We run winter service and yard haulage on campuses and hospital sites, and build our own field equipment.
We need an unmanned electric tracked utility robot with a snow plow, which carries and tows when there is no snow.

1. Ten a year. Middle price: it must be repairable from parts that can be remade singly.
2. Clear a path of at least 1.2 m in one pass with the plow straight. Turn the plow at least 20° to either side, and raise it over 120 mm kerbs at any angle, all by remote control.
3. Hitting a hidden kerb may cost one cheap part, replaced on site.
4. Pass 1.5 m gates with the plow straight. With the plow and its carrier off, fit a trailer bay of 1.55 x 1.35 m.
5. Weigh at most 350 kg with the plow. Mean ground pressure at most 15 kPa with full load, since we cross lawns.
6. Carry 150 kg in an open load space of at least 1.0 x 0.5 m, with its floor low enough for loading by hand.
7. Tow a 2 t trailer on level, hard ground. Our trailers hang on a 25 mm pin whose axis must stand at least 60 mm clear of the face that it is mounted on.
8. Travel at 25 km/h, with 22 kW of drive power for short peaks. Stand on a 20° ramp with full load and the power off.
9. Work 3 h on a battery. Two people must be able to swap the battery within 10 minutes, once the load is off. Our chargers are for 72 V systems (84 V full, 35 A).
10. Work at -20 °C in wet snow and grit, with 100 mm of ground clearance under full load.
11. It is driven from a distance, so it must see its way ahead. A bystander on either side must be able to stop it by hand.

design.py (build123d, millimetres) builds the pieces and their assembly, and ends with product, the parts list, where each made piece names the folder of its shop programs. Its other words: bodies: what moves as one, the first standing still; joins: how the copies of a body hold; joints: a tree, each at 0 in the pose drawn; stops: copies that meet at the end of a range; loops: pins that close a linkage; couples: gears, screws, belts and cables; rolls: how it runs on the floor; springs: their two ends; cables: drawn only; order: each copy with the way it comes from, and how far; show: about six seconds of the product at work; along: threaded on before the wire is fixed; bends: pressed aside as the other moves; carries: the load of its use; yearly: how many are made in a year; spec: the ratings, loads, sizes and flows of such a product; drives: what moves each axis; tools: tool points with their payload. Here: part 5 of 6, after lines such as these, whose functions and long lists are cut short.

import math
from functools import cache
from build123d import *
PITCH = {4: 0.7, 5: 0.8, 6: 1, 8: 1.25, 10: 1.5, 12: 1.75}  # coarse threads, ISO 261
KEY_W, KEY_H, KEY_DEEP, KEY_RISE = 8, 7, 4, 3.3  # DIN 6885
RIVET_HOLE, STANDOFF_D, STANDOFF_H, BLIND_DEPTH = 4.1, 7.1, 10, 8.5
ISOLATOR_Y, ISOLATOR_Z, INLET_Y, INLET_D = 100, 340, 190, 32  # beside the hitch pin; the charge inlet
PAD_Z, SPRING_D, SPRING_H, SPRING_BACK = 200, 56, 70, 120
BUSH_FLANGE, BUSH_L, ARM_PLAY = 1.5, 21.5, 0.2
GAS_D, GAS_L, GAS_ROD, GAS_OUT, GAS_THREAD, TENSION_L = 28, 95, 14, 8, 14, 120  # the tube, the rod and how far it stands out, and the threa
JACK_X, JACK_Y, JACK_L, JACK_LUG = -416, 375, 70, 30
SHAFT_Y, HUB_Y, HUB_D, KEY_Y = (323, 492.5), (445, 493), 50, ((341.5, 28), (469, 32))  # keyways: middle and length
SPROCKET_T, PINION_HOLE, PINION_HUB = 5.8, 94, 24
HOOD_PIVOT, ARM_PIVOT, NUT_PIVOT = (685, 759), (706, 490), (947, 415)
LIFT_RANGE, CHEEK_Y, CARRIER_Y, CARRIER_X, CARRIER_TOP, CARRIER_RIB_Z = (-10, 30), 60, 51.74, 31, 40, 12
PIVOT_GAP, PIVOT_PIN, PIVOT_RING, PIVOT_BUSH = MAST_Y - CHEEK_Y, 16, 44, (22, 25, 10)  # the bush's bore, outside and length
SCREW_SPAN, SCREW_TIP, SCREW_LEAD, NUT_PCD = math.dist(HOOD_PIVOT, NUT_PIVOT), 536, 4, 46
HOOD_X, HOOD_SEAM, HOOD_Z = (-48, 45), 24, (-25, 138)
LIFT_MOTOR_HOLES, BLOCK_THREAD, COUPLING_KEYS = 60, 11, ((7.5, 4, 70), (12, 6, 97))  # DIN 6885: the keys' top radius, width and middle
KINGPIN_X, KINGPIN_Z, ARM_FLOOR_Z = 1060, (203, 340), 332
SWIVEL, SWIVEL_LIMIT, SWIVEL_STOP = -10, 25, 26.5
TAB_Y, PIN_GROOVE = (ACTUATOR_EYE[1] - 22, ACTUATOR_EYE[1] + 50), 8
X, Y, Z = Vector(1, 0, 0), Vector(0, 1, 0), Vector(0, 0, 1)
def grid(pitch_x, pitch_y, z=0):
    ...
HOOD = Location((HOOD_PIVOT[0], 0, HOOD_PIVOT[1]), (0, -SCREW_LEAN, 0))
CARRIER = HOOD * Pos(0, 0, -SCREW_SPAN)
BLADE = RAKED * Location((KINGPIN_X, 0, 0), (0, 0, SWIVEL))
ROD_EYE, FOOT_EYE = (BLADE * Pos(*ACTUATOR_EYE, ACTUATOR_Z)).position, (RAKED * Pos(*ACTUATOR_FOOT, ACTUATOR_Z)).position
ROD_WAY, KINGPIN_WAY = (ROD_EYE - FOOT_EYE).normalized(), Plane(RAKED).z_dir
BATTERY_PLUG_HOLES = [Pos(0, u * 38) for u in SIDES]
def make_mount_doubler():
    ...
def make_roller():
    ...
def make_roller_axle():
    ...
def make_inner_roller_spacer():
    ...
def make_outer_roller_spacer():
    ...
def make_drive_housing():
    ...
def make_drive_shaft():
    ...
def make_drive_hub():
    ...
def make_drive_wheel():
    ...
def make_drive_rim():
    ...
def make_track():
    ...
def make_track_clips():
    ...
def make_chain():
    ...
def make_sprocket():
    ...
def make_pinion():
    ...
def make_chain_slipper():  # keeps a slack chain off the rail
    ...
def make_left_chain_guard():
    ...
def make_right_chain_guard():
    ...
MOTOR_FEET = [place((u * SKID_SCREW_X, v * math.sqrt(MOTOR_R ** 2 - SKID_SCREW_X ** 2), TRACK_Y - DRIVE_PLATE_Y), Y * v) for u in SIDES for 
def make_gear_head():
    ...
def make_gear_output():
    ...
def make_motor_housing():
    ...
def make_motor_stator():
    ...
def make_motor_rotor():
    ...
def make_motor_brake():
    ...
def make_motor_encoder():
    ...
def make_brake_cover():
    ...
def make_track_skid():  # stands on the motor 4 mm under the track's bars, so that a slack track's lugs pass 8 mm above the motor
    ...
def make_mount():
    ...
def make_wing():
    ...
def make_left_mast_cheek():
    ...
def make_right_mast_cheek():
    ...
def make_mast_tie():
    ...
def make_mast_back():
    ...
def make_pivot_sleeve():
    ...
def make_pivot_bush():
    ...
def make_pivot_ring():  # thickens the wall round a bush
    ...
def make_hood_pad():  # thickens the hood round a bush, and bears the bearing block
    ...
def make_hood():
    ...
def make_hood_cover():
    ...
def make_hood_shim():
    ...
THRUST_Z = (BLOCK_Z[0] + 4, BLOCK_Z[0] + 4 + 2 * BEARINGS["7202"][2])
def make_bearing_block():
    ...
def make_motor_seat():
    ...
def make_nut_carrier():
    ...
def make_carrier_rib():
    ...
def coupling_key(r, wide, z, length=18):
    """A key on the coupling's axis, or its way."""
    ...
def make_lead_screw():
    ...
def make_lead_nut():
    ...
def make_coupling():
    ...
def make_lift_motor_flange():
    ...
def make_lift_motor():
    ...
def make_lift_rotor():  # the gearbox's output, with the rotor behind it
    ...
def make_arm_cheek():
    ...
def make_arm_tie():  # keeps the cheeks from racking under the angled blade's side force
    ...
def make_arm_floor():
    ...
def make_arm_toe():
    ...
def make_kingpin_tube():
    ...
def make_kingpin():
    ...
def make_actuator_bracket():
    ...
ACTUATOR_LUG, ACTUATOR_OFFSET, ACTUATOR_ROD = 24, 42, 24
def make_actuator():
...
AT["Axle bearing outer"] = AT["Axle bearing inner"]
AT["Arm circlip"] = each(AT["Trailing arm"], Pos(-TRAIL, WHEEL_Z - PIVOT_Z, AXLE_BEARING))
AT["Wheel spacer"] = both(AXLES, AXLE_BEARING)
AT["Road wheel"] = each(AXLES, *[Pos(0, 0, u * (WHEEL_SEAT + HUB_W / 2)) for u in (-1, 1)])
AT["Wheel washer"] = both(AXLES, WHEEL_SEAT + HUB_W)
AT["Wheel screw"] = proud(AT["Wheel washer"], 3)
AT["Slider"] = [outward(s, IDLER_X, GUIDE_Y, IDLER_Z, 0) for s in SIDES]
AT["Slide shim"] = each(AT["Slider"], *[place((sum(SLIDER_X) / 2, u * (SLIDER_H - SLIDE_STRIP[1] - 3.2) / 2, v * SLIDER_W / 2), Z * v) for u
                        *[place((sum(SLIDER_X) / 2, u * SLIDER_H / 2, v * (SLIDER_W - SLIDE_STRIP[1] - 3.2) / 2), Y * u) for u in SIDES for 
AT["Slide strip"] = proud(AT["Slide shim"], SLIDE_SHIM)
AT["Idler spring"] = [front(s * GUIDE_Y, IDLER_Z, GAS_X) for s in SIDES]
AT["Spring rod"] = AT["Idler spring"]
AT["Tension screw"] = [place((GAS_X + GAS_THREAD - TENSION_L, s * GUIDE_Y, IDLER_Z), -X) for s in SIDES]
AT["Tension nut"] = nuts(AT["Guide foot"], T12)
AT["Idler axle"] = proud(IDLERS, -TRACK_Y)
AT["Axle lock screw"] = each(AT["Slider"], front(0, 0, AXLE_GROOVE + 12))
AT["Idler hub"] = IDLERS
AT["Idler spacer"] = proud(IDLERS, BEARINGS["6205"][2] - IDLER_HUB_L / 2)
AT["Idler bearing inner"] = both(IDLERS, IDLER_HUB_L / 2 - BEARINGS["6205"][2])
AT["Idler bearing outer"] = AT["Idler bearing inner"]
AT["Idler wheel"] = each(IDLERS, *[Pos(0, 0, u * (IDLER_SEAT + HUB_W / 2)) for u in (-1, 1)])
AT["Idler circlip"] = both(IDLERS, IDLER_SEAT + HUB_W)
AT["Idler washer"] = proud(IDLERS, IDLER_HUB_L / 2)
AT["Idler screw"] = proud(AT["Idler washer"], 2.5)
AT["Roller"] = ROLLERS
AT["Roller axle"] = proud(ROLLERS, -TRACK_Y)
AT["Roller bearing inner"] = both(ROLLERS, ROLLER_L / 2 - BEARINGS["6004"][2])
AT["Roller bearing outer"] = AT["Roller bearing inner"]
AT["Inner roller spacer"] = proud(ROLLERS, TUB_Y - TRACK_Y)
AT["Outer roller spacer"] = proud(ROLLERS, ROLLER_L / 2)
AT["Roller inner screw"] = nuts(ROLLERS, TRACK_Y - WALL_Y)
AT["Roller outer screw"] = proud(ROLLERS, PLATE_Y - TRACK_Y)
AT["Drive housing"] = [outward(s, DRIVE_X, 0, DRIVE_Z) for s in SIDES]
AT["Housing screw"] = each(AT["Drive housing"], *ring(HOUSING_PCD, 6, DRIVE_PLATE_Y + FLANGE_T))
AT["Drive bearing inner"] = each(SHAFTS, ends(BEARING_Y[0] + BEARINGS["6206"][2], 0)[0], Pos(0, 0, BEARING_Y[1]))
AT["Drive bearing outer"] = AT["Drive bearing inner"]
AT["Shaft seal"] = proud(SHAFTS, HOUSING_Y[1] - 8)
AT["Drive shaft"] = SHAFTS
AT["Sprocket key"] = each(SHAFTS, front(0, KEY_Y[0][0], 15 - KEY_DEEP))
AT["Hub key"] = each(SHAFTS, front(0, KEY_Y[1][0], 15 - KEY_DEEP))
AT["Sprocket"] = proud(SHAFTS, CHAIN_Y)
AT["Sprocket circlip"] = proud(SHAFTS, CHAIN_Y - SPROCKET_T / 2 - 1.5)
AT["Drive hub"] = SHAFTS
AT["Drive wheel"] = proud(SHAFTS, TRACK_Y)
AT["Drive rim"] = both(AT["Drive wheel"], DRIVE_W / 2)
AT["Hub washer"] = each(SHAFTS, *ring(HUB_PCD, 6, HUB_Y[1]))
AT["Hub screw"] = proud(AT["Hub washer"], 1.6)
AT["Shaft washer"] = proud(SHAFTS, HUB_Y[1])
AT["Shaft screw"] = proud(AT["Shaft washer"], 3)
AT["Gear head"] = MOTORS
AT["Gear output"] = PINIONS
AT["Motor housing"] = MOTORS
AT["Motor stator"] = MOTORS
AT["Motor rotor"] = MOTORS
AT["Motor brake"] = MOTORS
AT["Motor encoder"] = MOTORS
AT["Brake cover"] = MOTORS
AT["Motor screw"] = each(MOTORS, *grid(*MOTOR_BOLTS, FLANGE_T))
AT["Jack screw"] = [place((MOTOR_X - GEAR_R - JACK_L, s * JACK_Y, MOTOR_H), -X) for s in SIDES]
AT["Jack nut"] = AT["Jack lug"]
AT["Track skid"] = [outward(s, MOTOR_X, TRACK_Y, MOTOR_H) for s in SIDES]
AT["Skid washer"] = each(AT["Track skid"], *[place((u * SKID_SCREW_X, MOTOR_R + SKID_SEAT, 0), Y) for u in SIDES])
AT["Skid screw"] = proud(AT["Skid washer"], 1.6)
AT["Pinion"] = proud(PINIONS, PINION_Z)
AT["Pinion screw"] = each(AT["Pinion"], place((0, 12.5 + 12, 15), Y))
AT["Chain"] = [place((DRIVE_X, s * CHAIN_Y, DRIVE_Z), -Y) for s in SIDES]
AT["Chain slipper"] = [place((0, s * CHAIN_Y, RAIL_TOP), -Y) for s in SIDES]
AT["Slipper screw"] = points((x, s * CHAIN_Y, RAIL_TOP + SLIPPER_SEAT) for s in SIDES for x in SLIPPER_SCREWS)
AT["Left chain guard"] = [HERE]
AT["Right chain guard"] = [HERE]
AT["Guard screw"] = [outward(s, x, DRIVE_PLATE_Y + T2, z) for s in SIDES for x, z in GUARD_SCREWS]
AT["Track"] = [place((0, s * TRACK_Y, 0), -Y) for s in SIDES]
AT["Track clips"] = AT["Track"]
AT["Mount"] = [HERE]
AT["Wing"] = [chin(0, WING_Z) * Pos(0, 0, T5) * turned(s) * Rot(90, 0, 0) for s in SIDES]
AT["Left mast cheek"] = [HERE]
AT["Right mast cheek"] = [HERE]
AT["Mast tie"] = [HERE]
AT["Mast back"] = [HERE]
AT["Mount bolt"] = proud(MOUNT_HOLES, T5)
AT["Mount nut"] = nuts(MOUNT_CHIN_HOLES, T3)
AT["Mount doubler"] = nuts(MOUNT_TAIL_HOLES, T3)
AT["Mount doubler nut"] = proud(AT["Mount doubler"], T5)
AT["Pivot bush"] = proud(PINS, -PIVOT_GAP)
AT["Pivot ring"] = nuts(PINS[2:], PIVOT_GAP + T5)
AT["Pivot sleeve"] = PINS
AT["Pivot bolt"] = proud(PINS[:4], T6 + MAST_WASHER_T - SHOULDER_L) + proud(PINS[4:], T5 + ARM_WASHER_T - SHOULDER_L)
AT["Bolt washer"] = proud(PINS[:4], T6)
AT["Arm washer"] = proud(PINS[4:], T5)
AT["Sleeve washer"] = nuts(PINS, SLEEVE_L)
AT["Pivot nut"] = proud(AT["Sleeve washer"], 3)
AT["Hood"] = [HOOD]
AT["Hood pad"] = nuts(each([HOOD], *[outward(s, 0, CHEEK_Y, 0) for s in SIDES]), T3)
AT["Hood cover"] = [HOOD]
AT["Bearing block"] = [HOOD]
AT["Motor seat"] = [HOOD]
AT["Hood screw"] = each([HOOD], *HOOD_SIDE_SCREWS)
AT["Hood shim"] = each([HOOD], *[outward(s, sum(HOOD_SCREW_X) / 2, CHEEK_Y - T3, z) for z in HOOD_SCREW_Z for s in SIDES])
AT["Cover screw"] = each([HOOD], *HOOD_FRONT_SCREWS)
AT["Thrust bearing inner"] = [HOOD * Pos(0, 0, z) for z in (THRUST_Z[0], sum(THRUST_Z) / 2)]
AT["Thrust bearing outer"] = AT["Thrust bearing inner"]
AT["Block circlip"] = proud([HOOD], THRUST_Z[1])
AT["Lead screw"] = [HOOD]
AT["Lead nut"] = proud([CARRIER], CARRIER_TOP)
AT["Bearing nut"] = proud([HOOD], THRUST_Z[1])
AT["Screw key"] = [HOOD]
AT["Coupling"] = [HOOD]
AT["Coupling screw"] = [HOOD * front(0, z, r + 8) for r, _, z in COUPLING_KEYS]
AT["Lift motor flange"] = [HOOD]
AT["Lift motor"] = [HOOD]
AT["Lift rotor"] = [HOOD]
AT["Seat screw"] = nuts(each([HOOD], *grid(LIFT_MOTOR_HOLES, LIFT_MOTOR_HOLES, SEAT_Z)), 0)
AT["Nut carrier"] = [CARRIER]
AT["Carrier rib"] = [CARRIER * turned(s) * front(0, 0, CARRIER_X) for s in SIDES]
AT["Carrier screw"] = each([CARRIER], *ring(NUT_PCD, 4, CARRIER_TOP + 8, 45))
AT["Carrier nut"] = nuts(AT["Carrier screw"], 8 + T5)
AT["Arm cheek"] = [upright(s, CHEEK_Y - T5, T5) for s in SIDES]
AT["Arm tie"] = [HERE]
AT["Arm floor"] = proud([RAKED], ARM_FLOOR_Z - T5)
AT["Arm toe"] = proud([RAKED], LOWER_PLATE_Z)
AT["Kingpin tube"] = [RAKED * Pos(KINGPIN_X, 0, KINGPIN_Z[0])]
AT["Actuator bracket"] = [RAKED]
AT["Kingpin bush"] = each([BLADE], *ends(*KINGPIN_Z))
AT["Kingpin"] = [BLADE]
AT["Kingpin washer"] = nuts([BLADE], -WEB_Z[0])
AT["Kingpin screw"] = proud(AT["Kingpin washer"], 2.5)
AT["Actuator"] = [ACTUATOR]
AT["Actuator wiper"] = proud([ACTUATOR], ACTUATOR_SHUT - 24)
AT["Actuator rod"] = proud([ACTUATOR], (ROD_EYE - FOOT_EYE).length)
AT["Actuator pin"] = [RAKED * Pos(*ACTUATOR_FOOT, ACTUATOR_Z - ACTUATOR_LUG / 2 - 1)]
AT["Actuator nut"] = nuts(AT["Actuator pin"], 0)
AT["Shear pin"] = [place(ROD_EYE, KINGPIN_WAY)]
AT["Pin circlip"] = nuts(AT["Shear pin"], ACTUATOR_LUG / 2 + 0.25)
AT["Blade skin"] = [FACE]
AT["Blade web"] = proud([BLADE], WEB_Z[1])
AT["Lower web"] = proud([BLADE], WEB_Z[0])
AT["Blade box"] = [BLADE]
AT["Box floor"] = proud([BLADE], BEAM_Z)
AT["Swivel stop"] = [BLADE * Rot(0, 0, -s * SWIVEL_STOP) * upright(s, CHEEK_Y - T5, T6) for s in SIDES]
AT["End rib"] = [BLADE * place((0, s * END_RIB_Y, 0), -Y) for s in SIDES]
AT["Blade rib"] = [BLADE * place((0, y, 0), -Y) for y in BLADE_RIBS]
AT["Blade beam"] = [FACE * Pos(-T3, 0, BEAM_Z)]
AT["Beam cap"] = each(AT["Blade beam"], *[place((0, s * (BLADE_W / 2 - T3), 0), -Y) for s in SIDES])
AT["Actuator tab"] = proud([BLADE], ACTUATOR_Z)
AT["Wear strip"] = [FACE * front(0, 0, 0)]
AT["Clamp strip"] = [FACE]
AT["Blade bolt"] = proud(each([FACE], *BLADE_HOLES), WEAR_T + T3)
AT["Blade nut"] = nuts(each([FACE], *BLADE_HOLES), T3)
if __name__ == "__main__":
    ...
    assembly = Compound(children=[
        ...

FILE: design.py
        *[at * button_screw(10, 20) for at in AT["Idler screw"]],  # Idler screw
        *[at * make_roller() for at in AT["Roller"]],  # Roller
        *[at * make_roller_axle() for at in AT["Roller axle"]],  # Roller axle
        *[at * inner_ring("6004") for at in AT["Roller bearing inner"]],  # Roller bearing inner
        *[at * outer_ring("6004") for at in AT["Roller bearing outer"]],  # Roller bearing outer
        *[at * make_inner_roller_spacer() for at in AT["Inner roller spacer"]],  # Inner roller spacer
        *[at * make_outer_roller_spacer() for at in AT["Outer roller spacer"]],  # Outer roller spacer
        *[at * button_screw(10, 20) for at in AT["Roller inner screw"]],  # Roller inner screw
        *[at * button_screw(10, 20) for at in AT["Roller outer screw"]],  # Roller outer screw
        *[at * make_drive_housing() for at in AT["Drive housing"]],  # Drive housing
        *[at * cap_screw(8, 20) for at in AT["Housing screw"]],  # Housing screw
        *[at * inner_ring("6206") for at in AT["Drive bearing inner"]],  # Drive bearing inner
        *[at * outer_ring("6206") for at in AT["Drive bearing outer"]],  # Drive bearing outer
        *[at * make_shaft_seal() for at in AT["Shaft seal"]],  # Shaft seal
        *[at * make_drive_shaft() for at in AT["Drive shaft"]],  # Drive shaft
        *[at * square_key(KEY_Y[0][1] - KEY_W) for at in AT["Sprocket key"]],  # Sprocket key
        *[at * key(KEY_Y[1][1]) for at in AT["Hub key"]],  # Hub key
        *[at * make_sprocket() for at in AT["Sprocket"]],  # Sprocket
        *[at * circlip(28.6, 3.5, 1.5) for at in AT["Sprocket circlip"]],  # Sprocket circlip
        *[at * make_drive_hub() for at in AT["Drive hub"]],  # Drive hub
        *[at * make_drive_wheel() for at in AT["Drive wheel"]],  # Drive wheel
        *[at * make_drive_rim() for at in AT["Drive rim"]],  # Drive rim
        *[at * washer(8.4, 16, 1.6) for at in AT["Hub washer"]],  # Hub washer
        *[at * cap_screw(8, 45) for at in AT["Hub screw"]],  # Hub screw
        *[at * washer(11, 40, 3) for at in AT["Shaft washer"]],  # Shaft washer
        *[at * button_screw(10, 20) for at in AT["Shaft screw"]],  # Shaft screw
        *[at * make_gear_head() for at in AT["Gear head"]],  # Gear head
        *[at * make_gear_output() for at in AT["Gear output"]],  # Gear output
        *[at * make_motor_housing() for at in AT["Motor housing"]],  # Motor housing
        *[at * make_motor_stator() for at in AT["Motor stator"]],  # Motor stator
        *[at * make_motor_rotor() for at in AT["Motor rotor"]],  # Motor rotor
        *[at * make_motor_brake() for at in AT["Motor brake"]],  # Motor brake
        *[at * make_motor_encoder() for at in AT["Motor encoder"]],  # Motor encoder
        *[at * make_brake_cover() for at in AT["Brake cover"]],  # Brake cover
        *[at * cap_screw(8, 20) for at in AT["Motor screw"]],  # Motor screw
        *[at * hex_bolt(8, JACK_L, 13, 5.3) for at in AT["Jack screw"]],  # Jack screw
        *[at * hex_nut(8, 13, 4) for at in AT["Jack nut"]],  # Jack nut
        *[at * make_track_skid() for at in AT["Track skid"]],  # Track skid
        *[at * washer(6.4, 12, 1.6) for at in AT["Skid washer"]],  # Skid washer
        *[at * button_screw(6, 16) for at in AT["Skid screw"]],  # Skid screw
        *[at * make_pinion() for at in AT["Pinion"]],  # Pinion
        *[at * set_screw(6, 12) for at in AT["Pinion screw"]],  # Pinion screw
        *[at * make_chain() for at in AT["Chain"]],  # Chain
        *[at * make_chain_slipper() for at in AT["Chain slipper"]],  # Chain slipper
        *[at * button_screw(5, 10) for at in AT["Slipper screw"]],  # Slipper screw
        *[at * make_left_chain_guard() for at in AT["Left chain guard"]],  # Left chain guard
        *[at * make_right_chain_guard() for at in AT["Right chain guard"]],  # Right chain guard
        *[at * button_screw(5, 10) for at in AT["Guard screw"]],  # Guard screw
        *[at * make_track() for at in AT["Track"]],  # Track
        *[at * make_track_clips() for at in AT["Track clips"]],  # Track clips
        *[at * make_mount() for at in AT["Mount"]],  # Mount
        *[at * make_wing() for at in AT["Wing"]],  # Wing
        *[at * make_left_mast_cheek() for at in AT["Left mast cheek"]],  # Left mast cheek
        *[at * make_right_mast_cheek() for at in AT["Right mast cheek"]],  # Right mast cheek
        *[at * make_mast_tie() for at in AT["Mast tie"]],  # Mast tie
        *[at * make_mast_back() for at in AT["Mast back"]],  # Mast back
        *[at * button_screw(8, 20) for at in AT["Mount bolt"]],  # Mount bolt
        *[at * clinch_nut(8) for at in AT["Mount nut"]],  # Mount nut
        *[at * make_mount_doubler() for at in AT["Mount doubler"]],  # Mount doubler
        *[at * clinch_nut(8) for at in AT["Mount doubler nut"]],  # Mount doubler nut
        *[at * make_pivot_bush() for at in AT["Pivot bush"]],  # Pivot bush
        *[at * make_pivot_ring() for at in AT["Pivot ring"]],  # Pivot ring
        *[at * make_pivot_sleeve() for at in AT["Pivot sleeve"]],  # Pivot sleeve
        *[at * shoulder_screw(PIVOT_PIN, SHOULDER_L, 12, 18, 24, 11) for at in AT["Pivot bolt"]],  # Pivot bolt
        *[at * washer(17, 30, MAST_WASHER_T) for at in AT["Bolt washer"]],  # Bolt washer
        *[at * washer(17, 35, ARM_WASHER_T) for at in AT["Arm washer"]],  # Arm washer
        *[at * washer(13, 37, 3) for at in AT["Sleeve washer"]],  # Sleeve washer
        *[at * hex_nut(12, 18, 9.5, 12) for at in AT["Pivot nut"]],  # Pivot nut
        *[at * make_hood() for at in AT["Hood"]],  # Hood
        *[at * make_hood_pad() for at in AT["Hood pad"]],  # Hood pad
        *[at * make_hood_cover() for at in AT["Hood cover"]],  # Hood cover
        *[at * make_bearing_block() for at in AT["Bearing block"]],  # Bearing block
        *[at * make_motor_seat() for at in AT["Motor seat"]],  # Motor seat
        *[at * make_hood_shim() for at in AT["Hood shim"]],  # Hood shim
        *[at * button_screw(5, 12) for at in AT["Hood screw"]],  # Hood screw
        *[at * cap_screw(5, 12) for at in AT["Cover screw"]],  # Cover screw
        *[at * inner_ring("7202") for at in AT["Thrust bearing inner"]],  # Thrust bearing inner
        *[at * outer_ring("7202") for at in AT["Thrust bearing outer"]],  # Thrust bearing outer
        *[at * circlip(37, -3.4, 1.5) for at in AT["Block circlip"]],  # Block circlip
        *[at * make_lead_screw() for at in AT["Lead screw"]],  # Lead screw
        *[at * make_lead_nut() for at in AT["Lead nut"]],  # Lead nut
        *[at * hex_nut(15, 22, 11) for at in AT["Bearing nut"]],  # Bearing nut
        *[at * coupling_key(*COUPLING_KEYS[0]) for at in AT["Screw key"]],  # Screw key
        *[at * make_coupling() for at in AT["Coupling"]],  # Coupling
        *[at * set_screw(6, 8) for at in AT["Coupling screw"]],  # Coupling screw
        *[at * make_lift_motor_flange() for at in AT["Lift motor flange"]],  # Lift motor flange
        *[at * make_lift_motor() for at in AT["Lift motor"]],  # Lift motor
        *[at * make_lift_rotor() for at in AT["Lift rotor"]],  # Lift rotor
        *[at * cap_screw(6, 35) for at in AT["Seat screw"]],  # Seat screw
        *[at * make_nut_carrier() for at in AT["Nut carrier"]],  # Nut carrier
        *[at * make_carrier_rib() for at in AT["Carrier rib"]],  # Carrier rib
        *[at * cap_screw(5, 20) for at in AT["Carrier screw"]],  # Carrier screw
        *[at * nylon_nut(5) for at in AT["Carrier nut"]],  # Carrier nut
        *[at * make_arm_cheek() for at in AT["Arm cheek"]],  # Arm cheek
        *[at * make_arm_tie() for at in AT["Arm tie"]],  # Arm tie
        *[at * make_arm_floor() for at in AT["Arm floor"]],  # Arm floor
        *[at * make_arm_toe() for at in AT["Arm toe"]],  # Arm toe
        *[at * make_kingpin_tube() for at in AT["Kingpin tube"]],  # Kingpin tube
        *[at * make_actuator_bracket() for at in AT["Actuator bracket"]],  # Actuator bracket
        *[at * bush(20, 23, BUSH_L, 30, BUSH_FLANGE) for at in AT["Kingpin bush"]],  # Kingpin bush
        *[at * make_kingpin() for at in AT["Kingpin"]],  # Kingpin
        *[at * washer(10.5, 30, 2.5) for at in AT["Kingpin washer"]],  # Kingpin washer
        *[at * button_screw(10, 20) for at in AT["Kingpin screw"]],  # Kingpin screw
        *[at * make_actuator() for at in AT["Actuator"]],  # Actuator
        *[at * washer(ACTUATOR_ROD + 0.2, 34, 5) for at in AT["Actuator wiper"]],  # Actuator wiper
        *[at * make_actuator_rod() for at in AT["Actuator rod"]],  # Actuator rod
        *[at * shoulder_screw(10, 25, 8, 13, 16, 7) for at in AT["Actuator pin"]],  # Actuator pin
        *[at * nylon_nut(8) for at in AT["Actuator nut"]],  # Actuator nut
        *[at * make_shear_pin() for at in AT["Shear pin"]],  # Shear pin
        *[at * e_clip(PIN_GROOVE, 1) for at in AT["Pin circlip"]],  # Pin circlip
        *[at * make_blade_skin() for at in AT["Blade skin"]],  # Blade skin
        *[at * make_blade_web() for at in AT["Blade web"]],  # Blade web
        *[at * make_lower_web() for at in AT["Lower web"]],  # Lower web
        *[at * make_blade_box() for at in AT["Blade box"]],  # Blade box
        *[at * make_box_floor() for at in AT["Box floor"]],  # Box floor
        *[at * make_swivel_stop() for at in AT["Swivel stop"]],  # Swivel stop
        *[at * make_end_rib() for at in AT["End rib"]],  # End rib
        *[at * make_blade_rib() for at in AT["Blade rib"]],  # Blade rib
        *[at * make_blade_beam() for at in AT["Blade beam"]],  # Blade beam
        *[at * make_beam_cap() for at in AT["Beam cap"]],  # Beam cap
        *[at * make_actuator_tab() for at in AT["Actuator tab"]],  # Actuator tab
        *[at * make_wear_strip() for at in AT["Wear strip"]],  # Wear strip
        *[at * make_clamp_strip() for at in AT["Clamp strip"]],  # Clamp strip
        *[at * button_screw(8, 30) for at in AT["Blade bolt"]],  # Blade bolt
        *[at * nylon_nut(8) for at in AT["Blade nut"]],  # Blade nut
    ])


# ---------------------------------------------------------------- the product
SHEET, PROFILE, ALLOY, GASKET = "aluminium 5052-H32", "aluminium 6063-T6", "aluminium 6061-T6", "rubber EPDM"
STEEL, STRONG, SHAFT, TOUGH = "mild steel S235", "structural steel S355", "steel C45", "alloy steel 42CrMo4"  # the last as quenched and tempered bar
WHITE, ORANGE, NYLON, BLACK, BLUE, DARK = "#eeeeec paint", "#f2480c paint", "#ecebdf plastic", "black plastic", "#1667d6 plastic", "blackened steel"


def made(folder, material, finish):
    return {"folder": folder, "material": material, "finish": finish}


def standard(name, finish="zinc steel"):
    return {"bought": name, "finish": finish}


def bought(name, material, finish, grams, *threads):
    return {"bought": name, "material": material, "finish": finish, "grams": grams, **({"threads": list(threads)} if threads else {})}


def rubber(name, grams):
    return {**bought(name, "rubber", "black rubber", grams), "flexible": True}


def spring_steel(name, grams):
    return {**bought(name, "spring steel", "blackened spring steel", grams), "flexible": True}


def male(d, pitch, z0, z1):
    return {"male": True, "d": d, "pitch": pitch, "from": [0, 0, z0], "to": [0, 0, z1]}


def female(d, pitch, z0, z1):
    return {**male(d, pitch, z0, z1), "male": False}


def blind(d):
    return bought(f"blind self-clinching nut M{d}", "mild steel", "zinc steel", 1.5, female(d, PITCH[d], -0.9, BLIND_DEPTH))


def tapped_at(spots, d, z, depth):
    return [{**female(d, PITCH[d], 0, 0), "from": xyz(at.position + Z * z), "to": xyz(at.position + Z * (z + depth))} for at in spots]

def xyz(vector):
    return [round(v, 4) + 0.0 for v in vector]


RIVET = {**bought("sealed blind rivet 4 x 9.5, grip 3.5 to 5, aluminium", "aluminium", "aluminium", 0.8), "set": True}  # ISO 15973
LONG_RIVET, SHORT_RIVET = ({**RIVET, "bought": f"sealed blind rivet 4 x {size}, aluminium"} for size in ("11, grip 5 to 6.5", "8, grip 0.5 to 3.5"))
WIDE_RIVET = {**RIVET, "bought": "blind rivet 4 x 8 with a 12 mm flange, grip 0.5 to 3.5, aluminium"}
CLINCH_M8 = bought("self-clinching nut M8 with knurled shank, stainless", "stainless steel 304", "stainless steel", 4, female(8, 1.25, -0.9, 5.5))
CLINCH_M10 = bought("self-clinching nut M10 with knurled shank, stainless", "stainless steel 304", "stainless steel", 9, female(10, 1.5, -0.9, 7.5))
END_WASHER = bought("large or penny washer ISO7093 M10, 30 x 2.5, zinc steel", "mild steel", DARK, 12)
WIDE_WASHER = bought("end washer M10, 40 x 3", "mild steel", DARK, 27)
STEEL_HINGE, BLACK_HINGE, LID_HINGE = "friction hinge 50 x 44, 0.9 N m, stainless", "butt hinge 50 x 44, black", "offset lid hinge 50 x 44, step 7, black"
GATE_LOCK, LID_LOCK = "quarter-turn latch with a square bezel, grip 40", "round flush quarter-turn latch 66 mm, grip 9, IP65"
SOCKET, POWER_PLUG = "sealed circular connector for a 21 mm hole, 5 poles of 15 A and 10 signal poles", "sealed battery connector 350 A, two poles with signal contacts, keyed, IP67, with flange seal"
INLET_UNIT, VENT_UNIT = "charge inlet 50 A 125 V DC, touch-safe, with pilot contacts and cap, IP67", "pressure vent M12 with membrane and seal, IP67"
CAMERA_UNIT, LIDAR_UNIT = "network camera 12 V 4 W", "solid-state lidar 12 V 8 W"
ROD_ANTENNA, PUCK_ANTENNA = "rod antenna 268 mm for a 16 mm hole, IP67", "satellite puck antenna 45 mm for a 12 mm hole, IP67"
STOP_UNIT, ISOLATOR_UNIT = "emergency stop button 22 mm, 36 mm head, twist release, 2 NC, IP65", "battery isolator switch 125 V DC 350 A with key"
INVERTER_UNIT = "sealed inverter 72 V, 160 A in, 300 A a phase at peak, CAN, safe torque off input, with fan 24 V 4 W, which it feeds itself"
GEARMOTOR = "brushless motor 72 V, 4 kW and 11 kW peak at 3000 rpm, 4000 rpm at most, with planetary gearbox 3:1, spring brake 16 N m 24 V and encoder"
DRIVE_BEARING, THRUST_BEARING = "sealed ball bearing 6206, 30 x 62 x 16", "sealed angular-contact ball bearing 7202, 15 x 35 x 11"
TRACK_UNIT = "cord-reinforced rubber track belt 240 x 50 x 64 with moulded-in cross rods and steel clips"
LEAD_UNIT, LIFT_UNIT = "lead screw Tr20x4 x 617 with machined end and flange nut", "servo motor 72 V 400 W at 3000 rpm with planetary gearbox 10:1, 12 N m and 21 N m peak at its output, and absolute encoder"
SWIVEL_UNIT = "linear actuator 24 V 5 A, 2500 N, holds 16 kN, steel eyes, 10 mm/s, stroke 200, with end switches and potentiometer"
GAS_UNIT = "stainless gas spring 14/28, stroke 35, 1500 N, -40 C, with its tube tapped M12 and an M8 stud on its rod"

PIECES = {
    # Tub
    "Tub floor": made("tub_floor", SHEET, WHITE),
    "Tub side": made("tub_side", SHEET, WHITE),
    "Front bulkhead": made("front_bulkhead", SHEET, WHITE),
    "Rear bulkhead": made("rear_bulkhead", SHEET, WHITE),
    "Longeron": made("longeron", PROFILE, WHITE),
    "Post": made("post", PROFILE, WHITE),
    "Front sill": made("front_sill", PROFILE, WHITE),
    "Rear sill": made("rear_sill", PROFILE, WHITE),
    "Battery bearer": made("battery_bearer", PROFILE, WHITE),
    "Power tray": made("power_tray", SHEET, WHITE),
    "Post plug": bought("flat plug for square tube 40 x 40 x 2", "polyethylene", BLACK, 9),
    "Longeron plug": bought("flat plug for tube 60 x 40 x 2", "polyethylene", BLACK, 13),
    "Frame rivet": WIDE_RIVET,
    "Post rivet": WIDE_RIVET,
    "Bulkhead nut": standard("CLINCH M5"),
    "Battery nut": CLINCH_M8,
    "Battery pin": bought("self-clinching pilot pin 6 x 16 with a tapered tip, stainless", "stainless steel 304", "stainless steel", 3),
    "Power grommet": rubber("rubber grommet, 56 mm hole, 48 mm bore", 9),
    "Signal grommet": rubber("rubber grommet, 44 mm hole, 36 mm bore", 7),
    "Conduit grommet": rubber("rubber grommet, 42 mm hole, 35 mm bore", 6),
    "Link plug": rubber("oval blanking grommet for a 36 x 16 slot", 3),
    "Tow bracket": made("tow_bracket", STEEL, WHITE),
    "Tow bolt": standard("ISO4762 M10x25"),
    "Tow nut": CLINCH_M10,
    "Tow doubler": made("tow_doubler", ALLOY, "aluminium"),
    "Tow doubler nut": CLINCH_M10,
    "Chin plate": made("chin_plate", SHEET, WHITE),
    "Chin bolt": standard("ISO7380 M8x12", WHITE),
    "Chin nut": CLINCH_M8,
    "Ledge": made("ledge", SHEET, WHITE),
    "Deck bearer": made("deck_bearer", ALLOY, "aluminium"),
    "Ledge screw": standard("ISO7380 M6x10", DARK),
    "Ledge grommet": rubber("rubber grommet, 18 mm hole, 14 mm bore, 3 mm panel", 2),
    "Deck": made("deck", SHEET, WHITE),
    "Deck rib": made("deck_rib", PROFILE, "aluminium"),
    "Deck rivet": LONG_RIVET,
    "Deck screw": standard("ISO7380 M6x10", DARK),
    # Gates and hatch
    "Gate": made("gate", SHEET, WHITE),
    "Mesh": bought("expanded aluminium mesh 20 x 11 x 1, cut to size", "aluminium 5052-H32", WHITE, 40),
    "Mesh rivet": {**SHORT_RIVET, "finish": WHITE},
    "Gate hinge leaf": bought(STEEL_HINGE, "stainless steel 304", "stainless steel", 22),
    "Sill hinge leaf": bought(STEEL_HINGE, "stainless steel 304", "stainless steel", 26),
    "Gate rivet": RIVET,
    "Sill rivet": RIVET,
    "Gate latch": bought(GATE_LOCK, "zinc", "chrome", 110, male(28, 1.5, 0, -16)),
    "Gate latch nut": bought(GATE_LOCK, "zinc", "zinc steel", 9, female(28, 1.5, 0, 5)),
    "Gate cam": bought(GATE_LOCK, "mild steel", BLACK, 60),
    "Hatch": made("hatch", SHEET, WHITE),
    "Hatch hinge leaf": bought(BLACK_HINGE, "mild steel", "black paint", 22),
    "Floor hinge leaf": bought(BLACK_HINGE, "mild steel", "black paint", 26),
    "Hatch rivet": RIVET,
    "Toggle rivet": RIVET,
    "Floor rivet": LONG_RIVET,
    "Toggle latch": bought("toggle latch 75 mm with wire bail, stainless", "stainless steel 304", "stainless steel", 35),
    "Catch": bought("keeper for a toggle latch, stainless", "stainless steel 304", "stainless steel", 10),
    "Catch rivet": RIVET,
    "Socket plate": made("socket_plate", SHEET, "black paint"),
    "Plate rivet": SHORT_RIVET,
    "Tool socket": bought(SOCKET, "PA6", BLACK, 22, male(21, 1, 0, -18)),
    "Socket nut": bought(SOCKET, "PA6", BLACK, 2, female(21, 1, 0, 4)),
    "Tool plug": bought(SOCKET, "PA6", BLUE, 35),
    "Socket cap": bought(SOCKET, "PA6", BLUE, 7),
    "Spare cap": bought(SOCKET, "PA6", BLUE, 7),
    # Pods
    "Left pod shell": made("left_pod_shell", SHEET, WHITE),
    "Right pod shell": made("right_pod_shell", SHEET, WHITE),
    "Pod floor": made("pod_floor", SHEET, WHITE),
    "Left sensor wall": made("left_sensor_wall", SHEET, WHITE),
    "Right sensor wall": made("right_sensor_wall", SHEET, WHITE),
    "Wall rivet": {**RIVET, "finish": WHITE},
    "Shell rivet": {**SHORT_RIVET, "finish": WHITE},
    "Pod bolt": standard("ISO7380 M8x16"),
    "Pod nut": CLINCH_M8,
    "Standoff": bought("blind self-clinching standoff M4 x 10", "mild steel", "zinc steel", 2, female(4, 0.7, STANDOFF_H, STANDOFF_H - BLIND_DEPTH)),
    "Pod grommet": rubber("membrane grommet for up to five cables, IP65, 18 mm hole", 2),
    "Window gasket": made("window_gasket", GASKET, "grey rubber"),
    "Window": made("window", "PC", "clear"),
    "Window screw": standard("ISO7380 M4x12"),
    "Window nut": blind(4),
    "Camera": bought(CAMERA_UNIT, "aluminium", WHITE, 280),
    "Camera glass": bought(CAMERA_UNIT, "glass", BLACK, 15),
    "Lidar": bought(LIDAR_UNIT, "aluminium", "aluminium", 480),
    "Lidar glass": bought(LIDAR_UNIT, "glass", "dark grey plastic", 10),
    "Sensor screw": standard("ISO4762 M4x8"),
    "Sensor nut": standard("CLINCH M4"),
    "Computer": bought("fanless vision computer 12 V 40 W", "aluminium", "black paint", 1100),
    "Navigation unit": bought("inertial unit with satellite receiver 12 V 3 W", "aluminium", "red paint", 320),
    "Radio": bought("radio modem with five-port network switch 12 V 10 W", "aluminium", "aluminium", 480),
    "Controller board": made("controller_board", "FR4", "green"),
    "Unit screw": standard("ISO4762 M4x8"),
    "Lid gasket": made("lid_gasket", "foam", "grey rubber"),
    "Front lid": made("front_lid", SHEET, WHITE),
    "Middle lid": made("middle_lid", SHEET, WHITE),
    "Left rear lid": made("left_rear_lid", SHEET, WHITE),
    "Right rear lid": made("right_rear_lid", SHEET, WHITE),
    "Lid screw": standard("ISO7380 M5x16", DARK),
    "Lid spacer": bought("spacer 5.3 x 7.8 x 4, aluminium", "aluminium", "aluminium", 0.3),
    "Lid nut": blind(5),
    "Lid hinge leaf": bought(LID_HINGE, "zinc", "black paint", 22),
    "Roof hinge leaf": bought(LID_HINGE, "zinc", "black paint", 30),
    "Lid rivet": LONG_RIVET,
    "Roof rivet": RIVET,
    "Lid latch": bought(LID_LOCK, "PA6", BLACK, 28, male(38, 1.5, 0, -16)),
    "Lid latch nut": bought(LID_LOCK, "PA6", BLACK, 3, female(38, 1.5, 0, 5)),
    "Lid cam": bought(LID_LOCK, "mild steel", BLACK, 35),
    "Antenna": bought(ROD_ANTENNA, "PC", BLACK, 140, male(16, 1, 0, -16)),
    "Antenna nut": bought(ROD_ANTENNA, "brass", "nickel", 6, female(16, 1, 0, 4)),
    "Puck": bought(PUCK_ANTENNA, "ASA", BLACK, 50, male(12, 1, 0, -14)),
    "Puck nut": bought(PUCK_ANTENNA, "brass", "nickel", 4, female(12, 1, 0, 4)),
    "Stop button": bought(STOP_UNIT, "PA6", "chrome", 14, male(22, 1.5, 0, -13)),
    "Stop head": bought(STOP_UNIT, "PA6", "red plastic", 14),
    "Stop nut": bought(STOP_UNIT, "PA6", "grey plastic", 4, female(22, 1.5, 0, 6)),
    "Stop contacts": bought(STOP_UNIT, "PA6", "grey plastic", 28),
    "Status light": bought("sealed self-adhesive LED strip 800 mm, blue, 24 V 6 W", "silicone", "#1f9be0 plastic", 45),
    "Duct": made("duct", SHEET, WHITE),
    "Duct rivet": {**RIVET, "finish": "black paint"},
    "Side plate": made("side_plate", SHEET, WHITE),
    "Plate screw": standard("ISO7380 M6x10"),
    "Plate nut": standard("CLINCH M6"),
    # Battery and power gear
    "Battery case": made("battery_case", SHEET, "aluminium"),
    "Battery end": made("battery_end", SHEET, "aluminium"),
    "Battery frame": made("battery_frame", SHEET, "aluminium"),
    "Battery vent": bought(VENT_UNIT, "PA6", BLACK, 3, male(12, 1.5, 0, -10)),
    "Vent nut": bought(VENT_UNIT, "PA6", BLACK, 1, female(12, 1.5, 0, 5)),
    "Heater mat": bought("self-adhesive heating mat 72 V 200 W with thermostat and thermal fuse", "silicone", "red rubber", 450),
    "Battery module": bought("lithium module 18 V 70 Ah with thermistors", "PC", BLUE, 8200),
    "Battery manager": bought("battery protection and manager, 20 cells, 350 A, CAN", "aluminium", "red paint", 700),
    "Module pad": {**bought("polyethylene foam block 100 x 28 x 78, squeezed by a quarter", "foam", "grey rubber", 15), "flexible": True},
    "Battery gasket": made("battery_gasket", "foam", "grey rubber"),
    "Case spacer": bought("spacer 5.3 x 7.8 x 2, aluminium", "aluminium", "aluminium", 0.15),
    "Battery lid": made("battery_lid", SHEET, "aluminium"),
    "Case screw": standard("ISO7380 M5x12", "stainless steel"),
    "Handle": bought("folding case handle, 110 x 65 inside its bail, 60 kg", "aluminium", "aluminium", 85),
    "Handle rivet": LONG_RIVET,
    "Battery socket": bought(POWER_PLUG, "PC", "orange plastic", 160, *tapped_at(BATTERY_PLUG_HOLES, 5, 0, 7.2)),
    "Battery plug": bought(POWER_PLUG, "PC", "orange plastic", 190),
    "Socket screw": standard("ISO7380 M5x10"),
    "Battery screw": standard("ISO4762 M8x16"),
    "Isolator": bought(ISOLATOR_UNIT, "PA6", BLACK, 260, male(22, 1.5, 0, 14)),
    "Isolator nut": bought(ISOLATOR_UNIT, "brass", "nickel", 10, female(22, 1.5, 0, 6)),
    "Isolator key": bought(ISOLATOR_UNIT, "PA6", "red plastic", 12),
    "Charge inlet": bought(INLET_UNIT, "PA6", BLACK, 90, male(INLET_D, 1.5, 0, -22)),
    "Inlet nut": bought(INLET_UNIT, "PA6", BLACK, 4, female(INLET_D, 1.5, 0, 6)),
    "Inlet cap": bought(INLET_UNIT, "PA6", BLACK, 14),
    "Charge fuse": bought("fuse 50 A 125 V DC in a sealed holder", "PA6", BLACK, 60),
    "Auxiliary fuse": bought("fuse 20 A 125 V DC in a sealed holder", "PA6", BLACK, 50),
    "Main fuse": bought("fuse 350 A 125 V DC in a sealed holder", "PA6", BLACK, 220),
    "Contactor": bought("sealed contactor 400 A 125 V DC with terminal boots and a mirror contact, coil 24 V 4 W", "PA6", BLACK, 430),
    "Precharge resistor": bought("sealed precharge relay with resistor 100 ohm 50 W", "aluminium", "brass", 110),
    "Lift fuse": bought("fuse 20 A 125 V DC in a sealed holder", "PA6", BLACK, 50),
    "Busbar": bought("insulated busbar 400 A 150 V DC, six M8 studs with terminal boots", "copper", BLACK, 330),
    "Converter 24 V": bought("sealed converter 72 V to 24 V, 20 A, fused", "aluminium", "aluminium", 700),
    "Converter 12 V": bought("sealed converter 72 V to 12 V, 15 A, fused", "aluminium", "aluminium", 600),
    "Tray screw": standard("ISO4762 M5x10"),
    "Tray nut": standard("CLINCH M5"),
    "Inverter": bought(INVERTER_UNIT, "aluminium", "aluminium", 1700),
    "Inverter fan": bought(INVERTER_UNIT, "PBT", BLACK, 150),
    "Inverter screw": standard("ISO4762 M5x16"),
    "Lift driver": bought("sealed servo driver 72 V, 7 A and 13 A peak, CAN, safe torque off input, fused", "aluminium", "black paint", 600),
    "Driver screw": standard("ISO4762 M5x10"),
    # Track frames
    "Left rail": made("left_rail", STRONG, WHITE),
    "Right rail": made("right_rail", STRONG, WHITE),
    "Rail cap": made("rail_cap", STEEL, WHITE),
    "Stub": made("stub", STRONG, WHITE),
    "Stop plate": made("stop_plate", STRONG, WHITE),
    "Spring bracket": made("spring_bracket", STRONG, WHITE),
    "Bracket cap": made("bracket_cap", STEEL, WHITE),
    "Bracket plug": rubber("blanking grommet for an 18 mm hole", 2),
    "Riser": made("riser", STRONG, WHITE),
    "Guide": made("guide", STRONG, WHITE),
    "Guide foot": made("guide_foot", STRONG, WHITE),
    "Drive plate": made("drive_plate", STRONG, WHITE),
    "Guard wall": made("guard_wall", STEEL, WHITE),
    "Jack lug": made("jack_lug", STRONG, WHITE),
    "Drive post": made("drive_post", STRONG, WHITE),
    "Rail bolt": standard("ISO4762 M10x20"),
    "Rail nut": CLINCH_M10,
    "Rail doubler": made("rail_doubler", ALLOY, "aluminium"),
    "Rail doubler nut": CLINCH_M10,
    "Riser bolt": standard("ISO4762 M10x16"),
    "Riser nut": CLINCH_M10,
    "Post screw": standard("ISO4762 M10x20"),
    # Suspension
    "Trailing arm": made("trailing_arm", ALLOY, WHITE),
    "Arm bush": bought("flanged plain bush 32 x 36 x 26, flange 42, acetal", "POM", "dark grey plastic", 9),
    "Pivot washer": bought("penny washer M10, 40 x 3, zinc steel", "mild steel", "zinc steel", 27),
    "Pivot screw": standard("ISO7380 M10x20", DARK),
    "Grease screw": standard("ISO4762 M6x6", DARK),
    "Stop pin": standard("ISO2338 16x36", "stainless steel"),
    "Stop sleeve": bought("polyurethane spring tube 28 x 16 x 16, 92 Shore A", "TPU", "black rubber", 8),
    "Front spring": bought("hollow rubber spring 56 x 86, 65 Shore A, with an M10 insert", "rubber", "black rubber", 220, female(10, 1.5, SPRING_H, SPRING_H - 12)),
    "Spring": bought("hollow rubber spring 56 x 82, 45 Shore A, with an M10 insert", "rubber", "black rubber", 200, female(10, 1.5, SPRING_H, SPRING_H - 12)),
    "Spring screw": standard("ISO4762 M10x16"),
    "Bump stop": made("bump_stop", SHAFT, "zinc steel"),
    "Wheel axle": made("wheel_axle", SHAFT, "zinc steel"),
    "Axle bearing inner": standard("BEARING 6204", "steel"),
    "Axle bearing outer": standard("BEARING 6204", "steel"),
    "Arm circlip": spring_steel("bore circlip DIN 472 47 x 1.75, groove 49.5 x 1.85", 6.5),
    "Wheel spacer": made("wheel_spacer", ALLOY, "aluminium"),
    "Road wheel": made("road_wheel", "PA6", NYLON),
    "Wheel washer": WIDE_WASHER,
    "Wheel screw": standard("ISO7380 M10x20", DARK),
    # Idlers and return rollers
    "Slider": made("slider", ALLOY, "aluminium"),
    "Slide shim": bought("stainless shim strip 0.8 mm, from a set of 0.2 to 1.4, cut to 178 x 7.5", "stainless steel 304", "stainless steel", 8),
    "Slide strip": bought("bronze-backed bearing strip, PTFE-lined, 1 mm, cut to 178 x 7.5", "phosphor bronze", "bronze", 10),
    "Idler spring": bought(GAS_UNIT, "stainless steel 304", "stainless steel", 205, female(12, 1.75, 0, GAS_THREAD + 3)),
    "Spring rod": bought(GAS_UNIT, "stainless steel 304", "chrome", 100, male(8, 1.25, GAS_L + GAS_OUT, GAS_L + GAS_OUT + 9)),
    "Tension screw": bought("socket set screw DIN 913 M12 x 120, 45H, zinc flake", "steel", "zinc steel", 88, male(12, 1.75, 0, -TENSION_L)),
    "Tension nut": standard("ISO4035 M12"),
    "Idler axle": made("idler_axle", TOUGH, "zinc steel"),
    "Axle lock screw": standard("ISO4026 M8x12"),
    "Idler hub": made("idler_hub", ALLOY, "aluminium"),
    "Idler spacer": made("idler_spacer", ALLOY, "aluminium"),
    "Idler bearing inner": standard("BEARING 6205", "steel"),
    "Idler bearing outer": standard("BEARING 6205", DARK),
    "Idler wheel": made("idler_wheel", "PA6", NYLON),
    "Idler circlip": {**spring_steel("shaft circlip DIN 471 62 x 2, groove 59 x 2.15", 14), "finish": "zinc steel"},
    "Idler washer": END_WASHER,
    "Idler screw": standard("ISO7380 M10x20", DARK),
    "Roller": made("roller", "PA6", NYLON),
    "Roller axle": made("roller_axle", ALLOY, "aluminium"),
    "Roller bearing inner": standard("BEARING 6004", "steel"),
    "Roller bearing outer": standard("BEARING 6004", "steel"),
    "Inner roller spacer": made("inner_roller_spacer", ALLOY, "aluminium"),
    "Outer roller spacer": made("outer_roller_spacer", ALLOY, "aluminium"),
    "Roller inner screw": standard("ISO7380 M10x20"),
    "Roller outer screw": standard("ISO7380 M10x20"),
    # Track drives
    "Drive housing": made("drive_housing", ALLOY, "aluminium"),
    "Housing screw": standard("ISO4762 M8x20"),
    "Drive bearing inner": bought(DRIVE_BEARING, "bearing steel 100Cr6", "steel", 70),
    "Drive bearing outer": bought(DRIVE_BEARING, "bearing steel 100Cr6", "steel", 130),
    "Shaft seal": bought("rotary shaft seal 40 x 62 x 7, type A, nbr", "rubber NBR", "black rubber", 18),
    "Drive shaft": made("drive_shaft", SHAFT, "steel"),
    "Sprocket key": bought("square-ended key 8 x 7 x 20, DIN 6885 B", "steel C45", "steel", 9),
    "Hub key": bought("round-ended key 8 x 7 x 32, DIN 6885", "steel C45", "steel", 13),
    "Sprocket": bought("sprocket for chain 520, 26 teeth, short hub, bore 30, keyway 8", "steel C45", "zinc steel", 680),
    "Sprocket circlip": spring_steel("shaft circlip DIN 471 30 x 1.5, groove 28.6 x 1.6", 3.2),
    "Drive hub": made("drive_hub", SHAFT, "zinc steel"),
    "Drive wheel": made("drive_wheel", "PA6", NYLON),
    "Drive rim": made("drive_rim", "PA6", NYLON),
    "Hub washer": standard("ISO7089 M8"),
    "Hub screw": standard("ISO4762 M8x45"),
    "Shaft washer": WIDE_WASHER,
    "Shaft screw": standard("ISO7380 M10x20", DARK),
    "Gear head": bought(GEARMOTOR, "steel", "black paint", 2900),
    "Gear output": bought(GEARMOTOR, "steel", "steel", 850),
    "Motor housing": bought(GEARMOTOR, "aluminium", "black paint", 2000, *[{**female(6, 1, 0, 0), "from": xyz(at.position), "to": xyz((at * Pos(0, 0, -8)).position)} for at in MOTOR_FEET]),
    "Motor stator": bought(GEARMOTOR, "electrical steel", "copper", 4600),
    "Motor rotor": bought(GEARMOTOR, "steel", "steel", 2800),
    "Motor brake": bought(GEARMOTOR, "steel", "zinc steel", 1900),
    "Motor encoder": bought(GEARMOTOR, "PA6", BLUE, 40),
    "Brake cover": bought(GEARMOTOR, "aluminium", "black paint", 220),
    "Motor screw": standard("ISO4762 M8x20"),
    "Jack screw": standard("ISO4017 M8x70"),
    "Jack nut": standard("ISO4035 M8"),
    "Track skid": made("track_skid", "PA6", NYLON),
    "Skid washer": standard("ISO7089 M6"),
    "Skid screw": standard("ISO7380 M6x16"),
    "Pinion": bought("sprocket for chain 520, 13 teeth, bore 25, keyway 8", "steel C45", "zinc steel", 350, {**female(6, 1, 0, 0), "from": [0, PINION_HUB, 15], "to": [0, 12.5, 15]}),
    "Pinion screw": standard("ISO4026 M6x12"),
    "Chain": bought("sealed X-ring roller chain 520, greased for life, plated, 52 pitches with a clip link", "steel", "grey steel", 730),
    "Chain slipper": made("chain_slipper", "PA6", NYLON),
    "Slipper screw": standard("ISO7380 M5x10"),
    "Left chain guard": made("left_chain_guard", SHEET, "black paint"),
    "Right chain guard": made("right_chain_guard", SHEET, "black paint"),
    "Guard screw": standard("ISO7380 M5x10", DARK),
    "Track": rubber(TRACK_UNIT, 7900),
    "Track clips": bought(TRACK_UNIT, "spring steel", "zinc steel", 1100),
    # Mast and lift
    "Mount": made("mount", STEEL, ORANGE),
    "Wing": made("wing", STEEL, ORANGE),
    "Left mast cheek": made("left_mast_cheek", STRONG, ORANGE),
    "Right mast cheek": made("right_mast_cheek", STRONG, ORANGE),
    "Mast tie": made("mast_tie", STRONG, ORANGE),
    "Mast back": made("mast_back", STRONG, ORANGE),
    "Mount bolt": standard("ISO7380 M8x20"),
    "Mount nut": CLINCH_M8,
    "Mount doubler": made("mount_doubler", ALLOY, "aluminium"),
    "Mount doubler nut": CLINCH_M8,
    "Pivot bush": bought("steel-backed plain bush 22 x 25 x 10, PTFE-lined", "steel", "bronze", 8),
    "Pivot ring": made("pivot_ring", STRONG, ORANGE),
    "Pivot sleeve": made("pivot_sleeve", TOUGH, "zinc steel"),
    "Pivot bolt": bought("shoulder screw ISO 7379 16 x 25, M12, class 12.9, zinc-flake coated", TOUGH, "zinc steel", 88, male(12, 1.75, 0, -18)),
    "Bolt washer": standard("ISO7089 M16"),
    "Arm washer": bought("hardened washer DIN 6340 M16, 17 x 35 x 5", "steel", "zinc steel", 29),
    "Sleeve washer": bought("large or penny washer ISO7093 M12, 37 x 3, zinc steel", "mild steel", "zinc steel", 22),
    "Pivot nut": bought("all-metal lock nut ISO 7042 M12, class 10, zinc steel", "steel", "zinc steel", 17, female(12, 1.75, 0, 12)),
    "Hood": made("hood", STEEL, ORANGE),
    "Hood pad": made("hood_pad", STRONG, ORANGE),
    "Hood cover": made("hood_cover", STEEL, ORANGE),
    "Bearing block": made("bearing_block", ALLOY, "aluminium"),
    "Motor seat": made("motor_seat", ALLOY, "aluminium"),
    "Hood shim": made("hood_shim", "stainless steel 304", "stainless steel"),
    "Hood screw": standard("ISO7380 M5x12", ORANGE),
    "Cover screw": standard("ISO4762 M5x12"),
    "Thrust bearing inner": bought(THRUST_BEARING, "bearing steel 100Cr6", "steel", 16),
    "Thrust bearing outer": bought(THRUST_BEARING, "bearing steel 100Cr6", "steel", 29),
    "Block circlip": spring_steel("bore circlip DIN 472 35 x 1.5, groove 37 x 1.6", 3.5),
    "Lead screw": bought(LEAD_UNIT, "steel C45", "steel", 1330, male(15, 1, THRUST_Z[1], 57)),
    "Lead nut": bought(LEAD_UNIT, "bronze", ORANGE, 300),
    "Bearing nut": bought("bearing lock nut M15 x 1", "steel C45", DARK, 18, female(15, 1, 0, 11)),
    "Screw key": bought("square-ended key 4 x 4 x 18, DIN 6885 B", "steel C45", "steel", 2),
    "Coupling": bought("jaw coupling 40 x 50, keyed bores 12 and 19, 17 N m and 34 N m peak", "aluminium", "aluminium", 130, *[{**female(6, 1, 0, 0), "from": [20, 0, z], "to": [r, 0, z]} for r, _, z in COUPLING_KEYS]),
    "Coupling screw": standard("ISO4026 M6x8"),
    "Lift motor flange": bought(LIFT_UNIT, "aluminium", "aluminium", 1300, *tapped_at(grid(LIFT_MOTOR_HOLES, LIFT_MOTOR_HOLES), 6, HOOD_Z[1], 14)),
    "Lift motor": bought(LIFT_UNIT, "steel", "black paint", 2600),
    "Lift rotor": bought(LIFT_UNIT, "steel", "steel", 1100),
    "Seat screw": standard("ISO4762 M6x35"),
    "Nut carrier": made("nut_carrier", STRONG, ORANGE),
    "Carrier rib": made("carrier_rib", STRONG, ORANGE),
    "Carrier screw": standard("ISO4762 M5x20", ORANGE),
    "Carrier nut": standard("ISO7040 M5"),
    # Push arm and blade
    "Arm cheek": made("arm_cheek", STRONG, ORANGE),
    "Arm tie": made("arm_tie", STRONG, ORANGE),
    "Arm floor": made("arm_floor", STRONG, ORANGE),
    "Arm toe": made("arm_toe", STRONG, ORANGE),
    "Kingpin tube": made("kingpin_tube", STRONG, ORANGE),
    "Actuator bracket": made("actuator_bracket", STRONG, ORANGE),
    "Kingpin bush": bought("flanged plain bush 20 x 23 x 21.5, flange 30, plastic", "PA6", "dark grey plastic", 4),
    "Kingpin": made("kingpin", SHAFT, "zinc steel"),
    "Kingpin washer": END_WASHER,
    "Kingpin screw": standard("ISO7380 M10x20", DARK),
    "Actuator": bought(SWIVEL_UNIT, "aluminium", "aluminium", 1900),
    "Actuator wiper": bought(SWIVEL_UNIT, "PA6", BLACK, 4),
    "Actuator rod": bought(SWIVEL_UNIT, "stainless steel 304", "chrome", 600),
    "Actuator pin": bought("shoulder screw 10 x 25, M8, stainless", "stainless steel 304", "stainless steel", 30, male(8, 1.25, 0, -13)),
    "Actuator nut": standard("ISO7040 M8"),
    "Shear pin": made("shear_pin", TOUGH, "zinc steel"),
    "Pin circlip": standard("DIN6799 8", "blackened spring steel"),
    "Blade skin": made("blade_skin", STRONG, ORANGE),
    "Blade web": made("blade_web", STRONG, ORANGE),
    "Lower web": made("lower_web", STRONG, ORANGE),
    "Blade box": made("blade_box", STRONG, ORANGE),
    "Box floor": made("box_floor", STRONG, ORANGE),
    "Swivel stop": made("swivel_stop", STRONG, ORANGE),
    "End rib": made("end_rib", STRONG, ORANGE),
    "Blade rib": made("blade_rib", STRONG, ORANGE),
    "Blade beam": made("blade_beam", STRONG, ORANGE),
    "Beam cap": made("beam_cap", STEEL, ORANGE),
    "Actuator tab": made("actuator_tab", STRONG, ORANGE),
    "Wear strip": made("wear_strip", "rubber NR", "black rubber"),
    "Clamp strip": made("clamp_strip", STEEL, ORANGE),
    "Blade bolt": standard("ISO7380 M8x30", DARK),
    "Blade nut": standard("ISO7040 M8"),
}

def copies(pieces, k=0, of=1):
    """The names in the k-th of so many equal shares of these pieces' copies."""
    return [f"{piece}-{i + 1}" for piece in pieces.split(", ") for i in range(k * len(AT[piece]) // of, (k + 1) * len(AT[piece]) // of)]


def joined(kind, pieces, *others):
    """Each copy of the pieces with the copy of each other piece that carries it."""
    return [[name, carriers[i * len(carriers) // len(AT[piece])], kind] for piece in pieces.split(", ") for carriers in map(copies, others) for i, name in enumerate(copies(piece))]


def crossed(kind, pieces, others):
    return [[a, b, kind] for a in copies(pieces) for b in copies(others)]


def put(pieces, k=0, of=1, way=Z, travel=40):
    """Steps that bring a share of each piece in along its own way; pieces joined by + go in together."""
    steps = []
    for entry in pieces.split(", "):
        unit, ways = entry.split(" + "), {}
        for names in zip(*(copies(piece, k, of) for piece in unit)):
            at = AT[unit[0]][int(names[0].rsplit("-", 1)[1]) - 1]
            ways.setdefault(tuple(xyz((at * Pos(way)).position - at.position)), []).extend(names)
        steps += [{"put": names, "from": list(direction), "travel": travel} for direction, names in ways.items()]
    return steps


def bring(pieces, k, of, *moves):
    """A step whose way is given in the product's own axes, from the place outward."""
    return [{"put": copies(pieces, k, of), "path": [xyz(move) for move in moves]}]


def group(name, steps, way, travel):
    return [{"group": name, "steps": steps}, {"put": ["@" + name], "from": xyz(way), "travel": travel}]


def hinge(name, on, at, axis=Y, **more):
    """The joint and the body that it moves have the same name."""
    return {"name": name, "type": "hinge", "on": on, "moves": name, "at": xyz(at), "axis": xyz(axis), **more}


def axis_of(at):
    return Plane(at).z_dir


def spring_of(n):
    """The n-th arm's share of the springs: the front station, which carries the blade and holds the track's tension, has the harder one."""
    return ("Front spring", n // 4, 2) if n % 4 == 0 else ("Spring", n - n // 4 - 1, 6)


HANDS = ("left", "right")
SHELLS, WALLS, REAR_LIDS, RAILS = ([f"{hand.capitalize()} {name}" for hand in HANDS] for name in ("pod shell", "sensor wall", "rear lid", "rail"))
SCREW_WAY = axis_of(HOOD)
BODIES = {
    "hull": [],
    "lift": copies("Arm cheek, Arm tie, Arm floor, Arm toe, Kingpin tube, Actuator bracket, Kingpin bush, Arm washer") + copies("Pivot bush", 1, 3) + copies("Pivot ring", 0, 2)
    + copies("Pivot sleeve, Pivot bolt, Sleeve washer, Pivot nut", 2, 3),
    "carrier": copies("Nut carrier, Carrier rib, Lead nut, Carrier screw, Carrier nut") + copies("Pivot bush", 2, 3) + copies("Pivot ring", 1, 2),
    "hood": copies("Hood, Hood pad, Hood cover, Bearing block, Motor seat, Hood shim, Hood screw, Cover screw, Thrust bearing outer, Block circlip, Lift motor flange, Lift motor, Seat screw") + copies("Pivot bush", 0, 3),
    "lead screw": copies("Lead screw, Thrust bearing inner, Bearing nut, Screw key, Coupling, Coupling screw, Lift rotor"),
    "swivel": copies("Blade skin, Blade web, Lower web, Blade box, Box floor, Swivel stop, Blade rib, End rib, Blade beam, Beam cap, Actuator tab, Wear strip, Clamp strip, Blade bolt, Blade nut, Kingpin, Kingpin washer, Kingpin screw"),
    "actuator": copies("Actuator, Actuator wiper, Actuator pin, Actuator nut"),
    "actuator rod": copies("Actuator rod, Shear pin, Pin circlip"),
}
JOINTS = [
    hinge("lift", "hull", (ARM_PIVOT[0], 0, ARM_PIVOT[1]), -Y, range=list(LIFT_RANGE)),
    hinge("hood", "hull", HOOD.position),
    {**hinge("carrier", "hood", CARRIER.position, SCREW_WAY), "type": "slide"},
    hinge("lead screw", "hood", HOOD.position + SCREW_WAY * THRUST_Z[1], SCREW_WAY),
    hinge("swivel", "lift", (BLADE * Pos(0, 0, ARM_FLOOR_Z)).position, KINGPIN_WAY, range=[-SWIVEL_LIMIT - SWIVEL, SWIVEL_LIMIT - SWIVEL]),
    hinge("actuator", "lift", FOOT_EYE, KINGPIN_WAY),
    {**hinge("actuator rod", "actuator", FOOT_EYE, ROD_WAY), "type": "slide"},
]
LOOPS = [{"between": ["carrier", "lift"], "at": xyz(CARRIER.position), "axis": xyz(Y)}, {"between": ["actuator rod", "swivel"], "at": xyz(ROD_EYE), "axis": xyz(KINGPIN_WAY)}]
COUPLES = [{"follows": "lead screw", "drive": "carrier", "ratio": -360 / SCREW_LEAD, "between": ["Lead screw-1", "Lead nut-1"], "unit": True}]
DRIVES = [
    # 6.6 kN and 11.5 kN at the nut, and 2.5 kN at the rod, on their shortest arms of 127 and 203 mm; neither has a brake, but both screws lock themselves
    {"joint": "lift", "by": ["Lift motor-1", "Lift rotor-1"], "rated": 830, "peak": 1450, "speed": 7, "brake": True},
    {"joint": "swivel", "by": ["Actuator-1", "Actuator rod-1"], "rated": 500, "peak": 500, "speed": 2.5, "brake": True},
]
STOPS, BENDS, SPRINGS = [], [], []
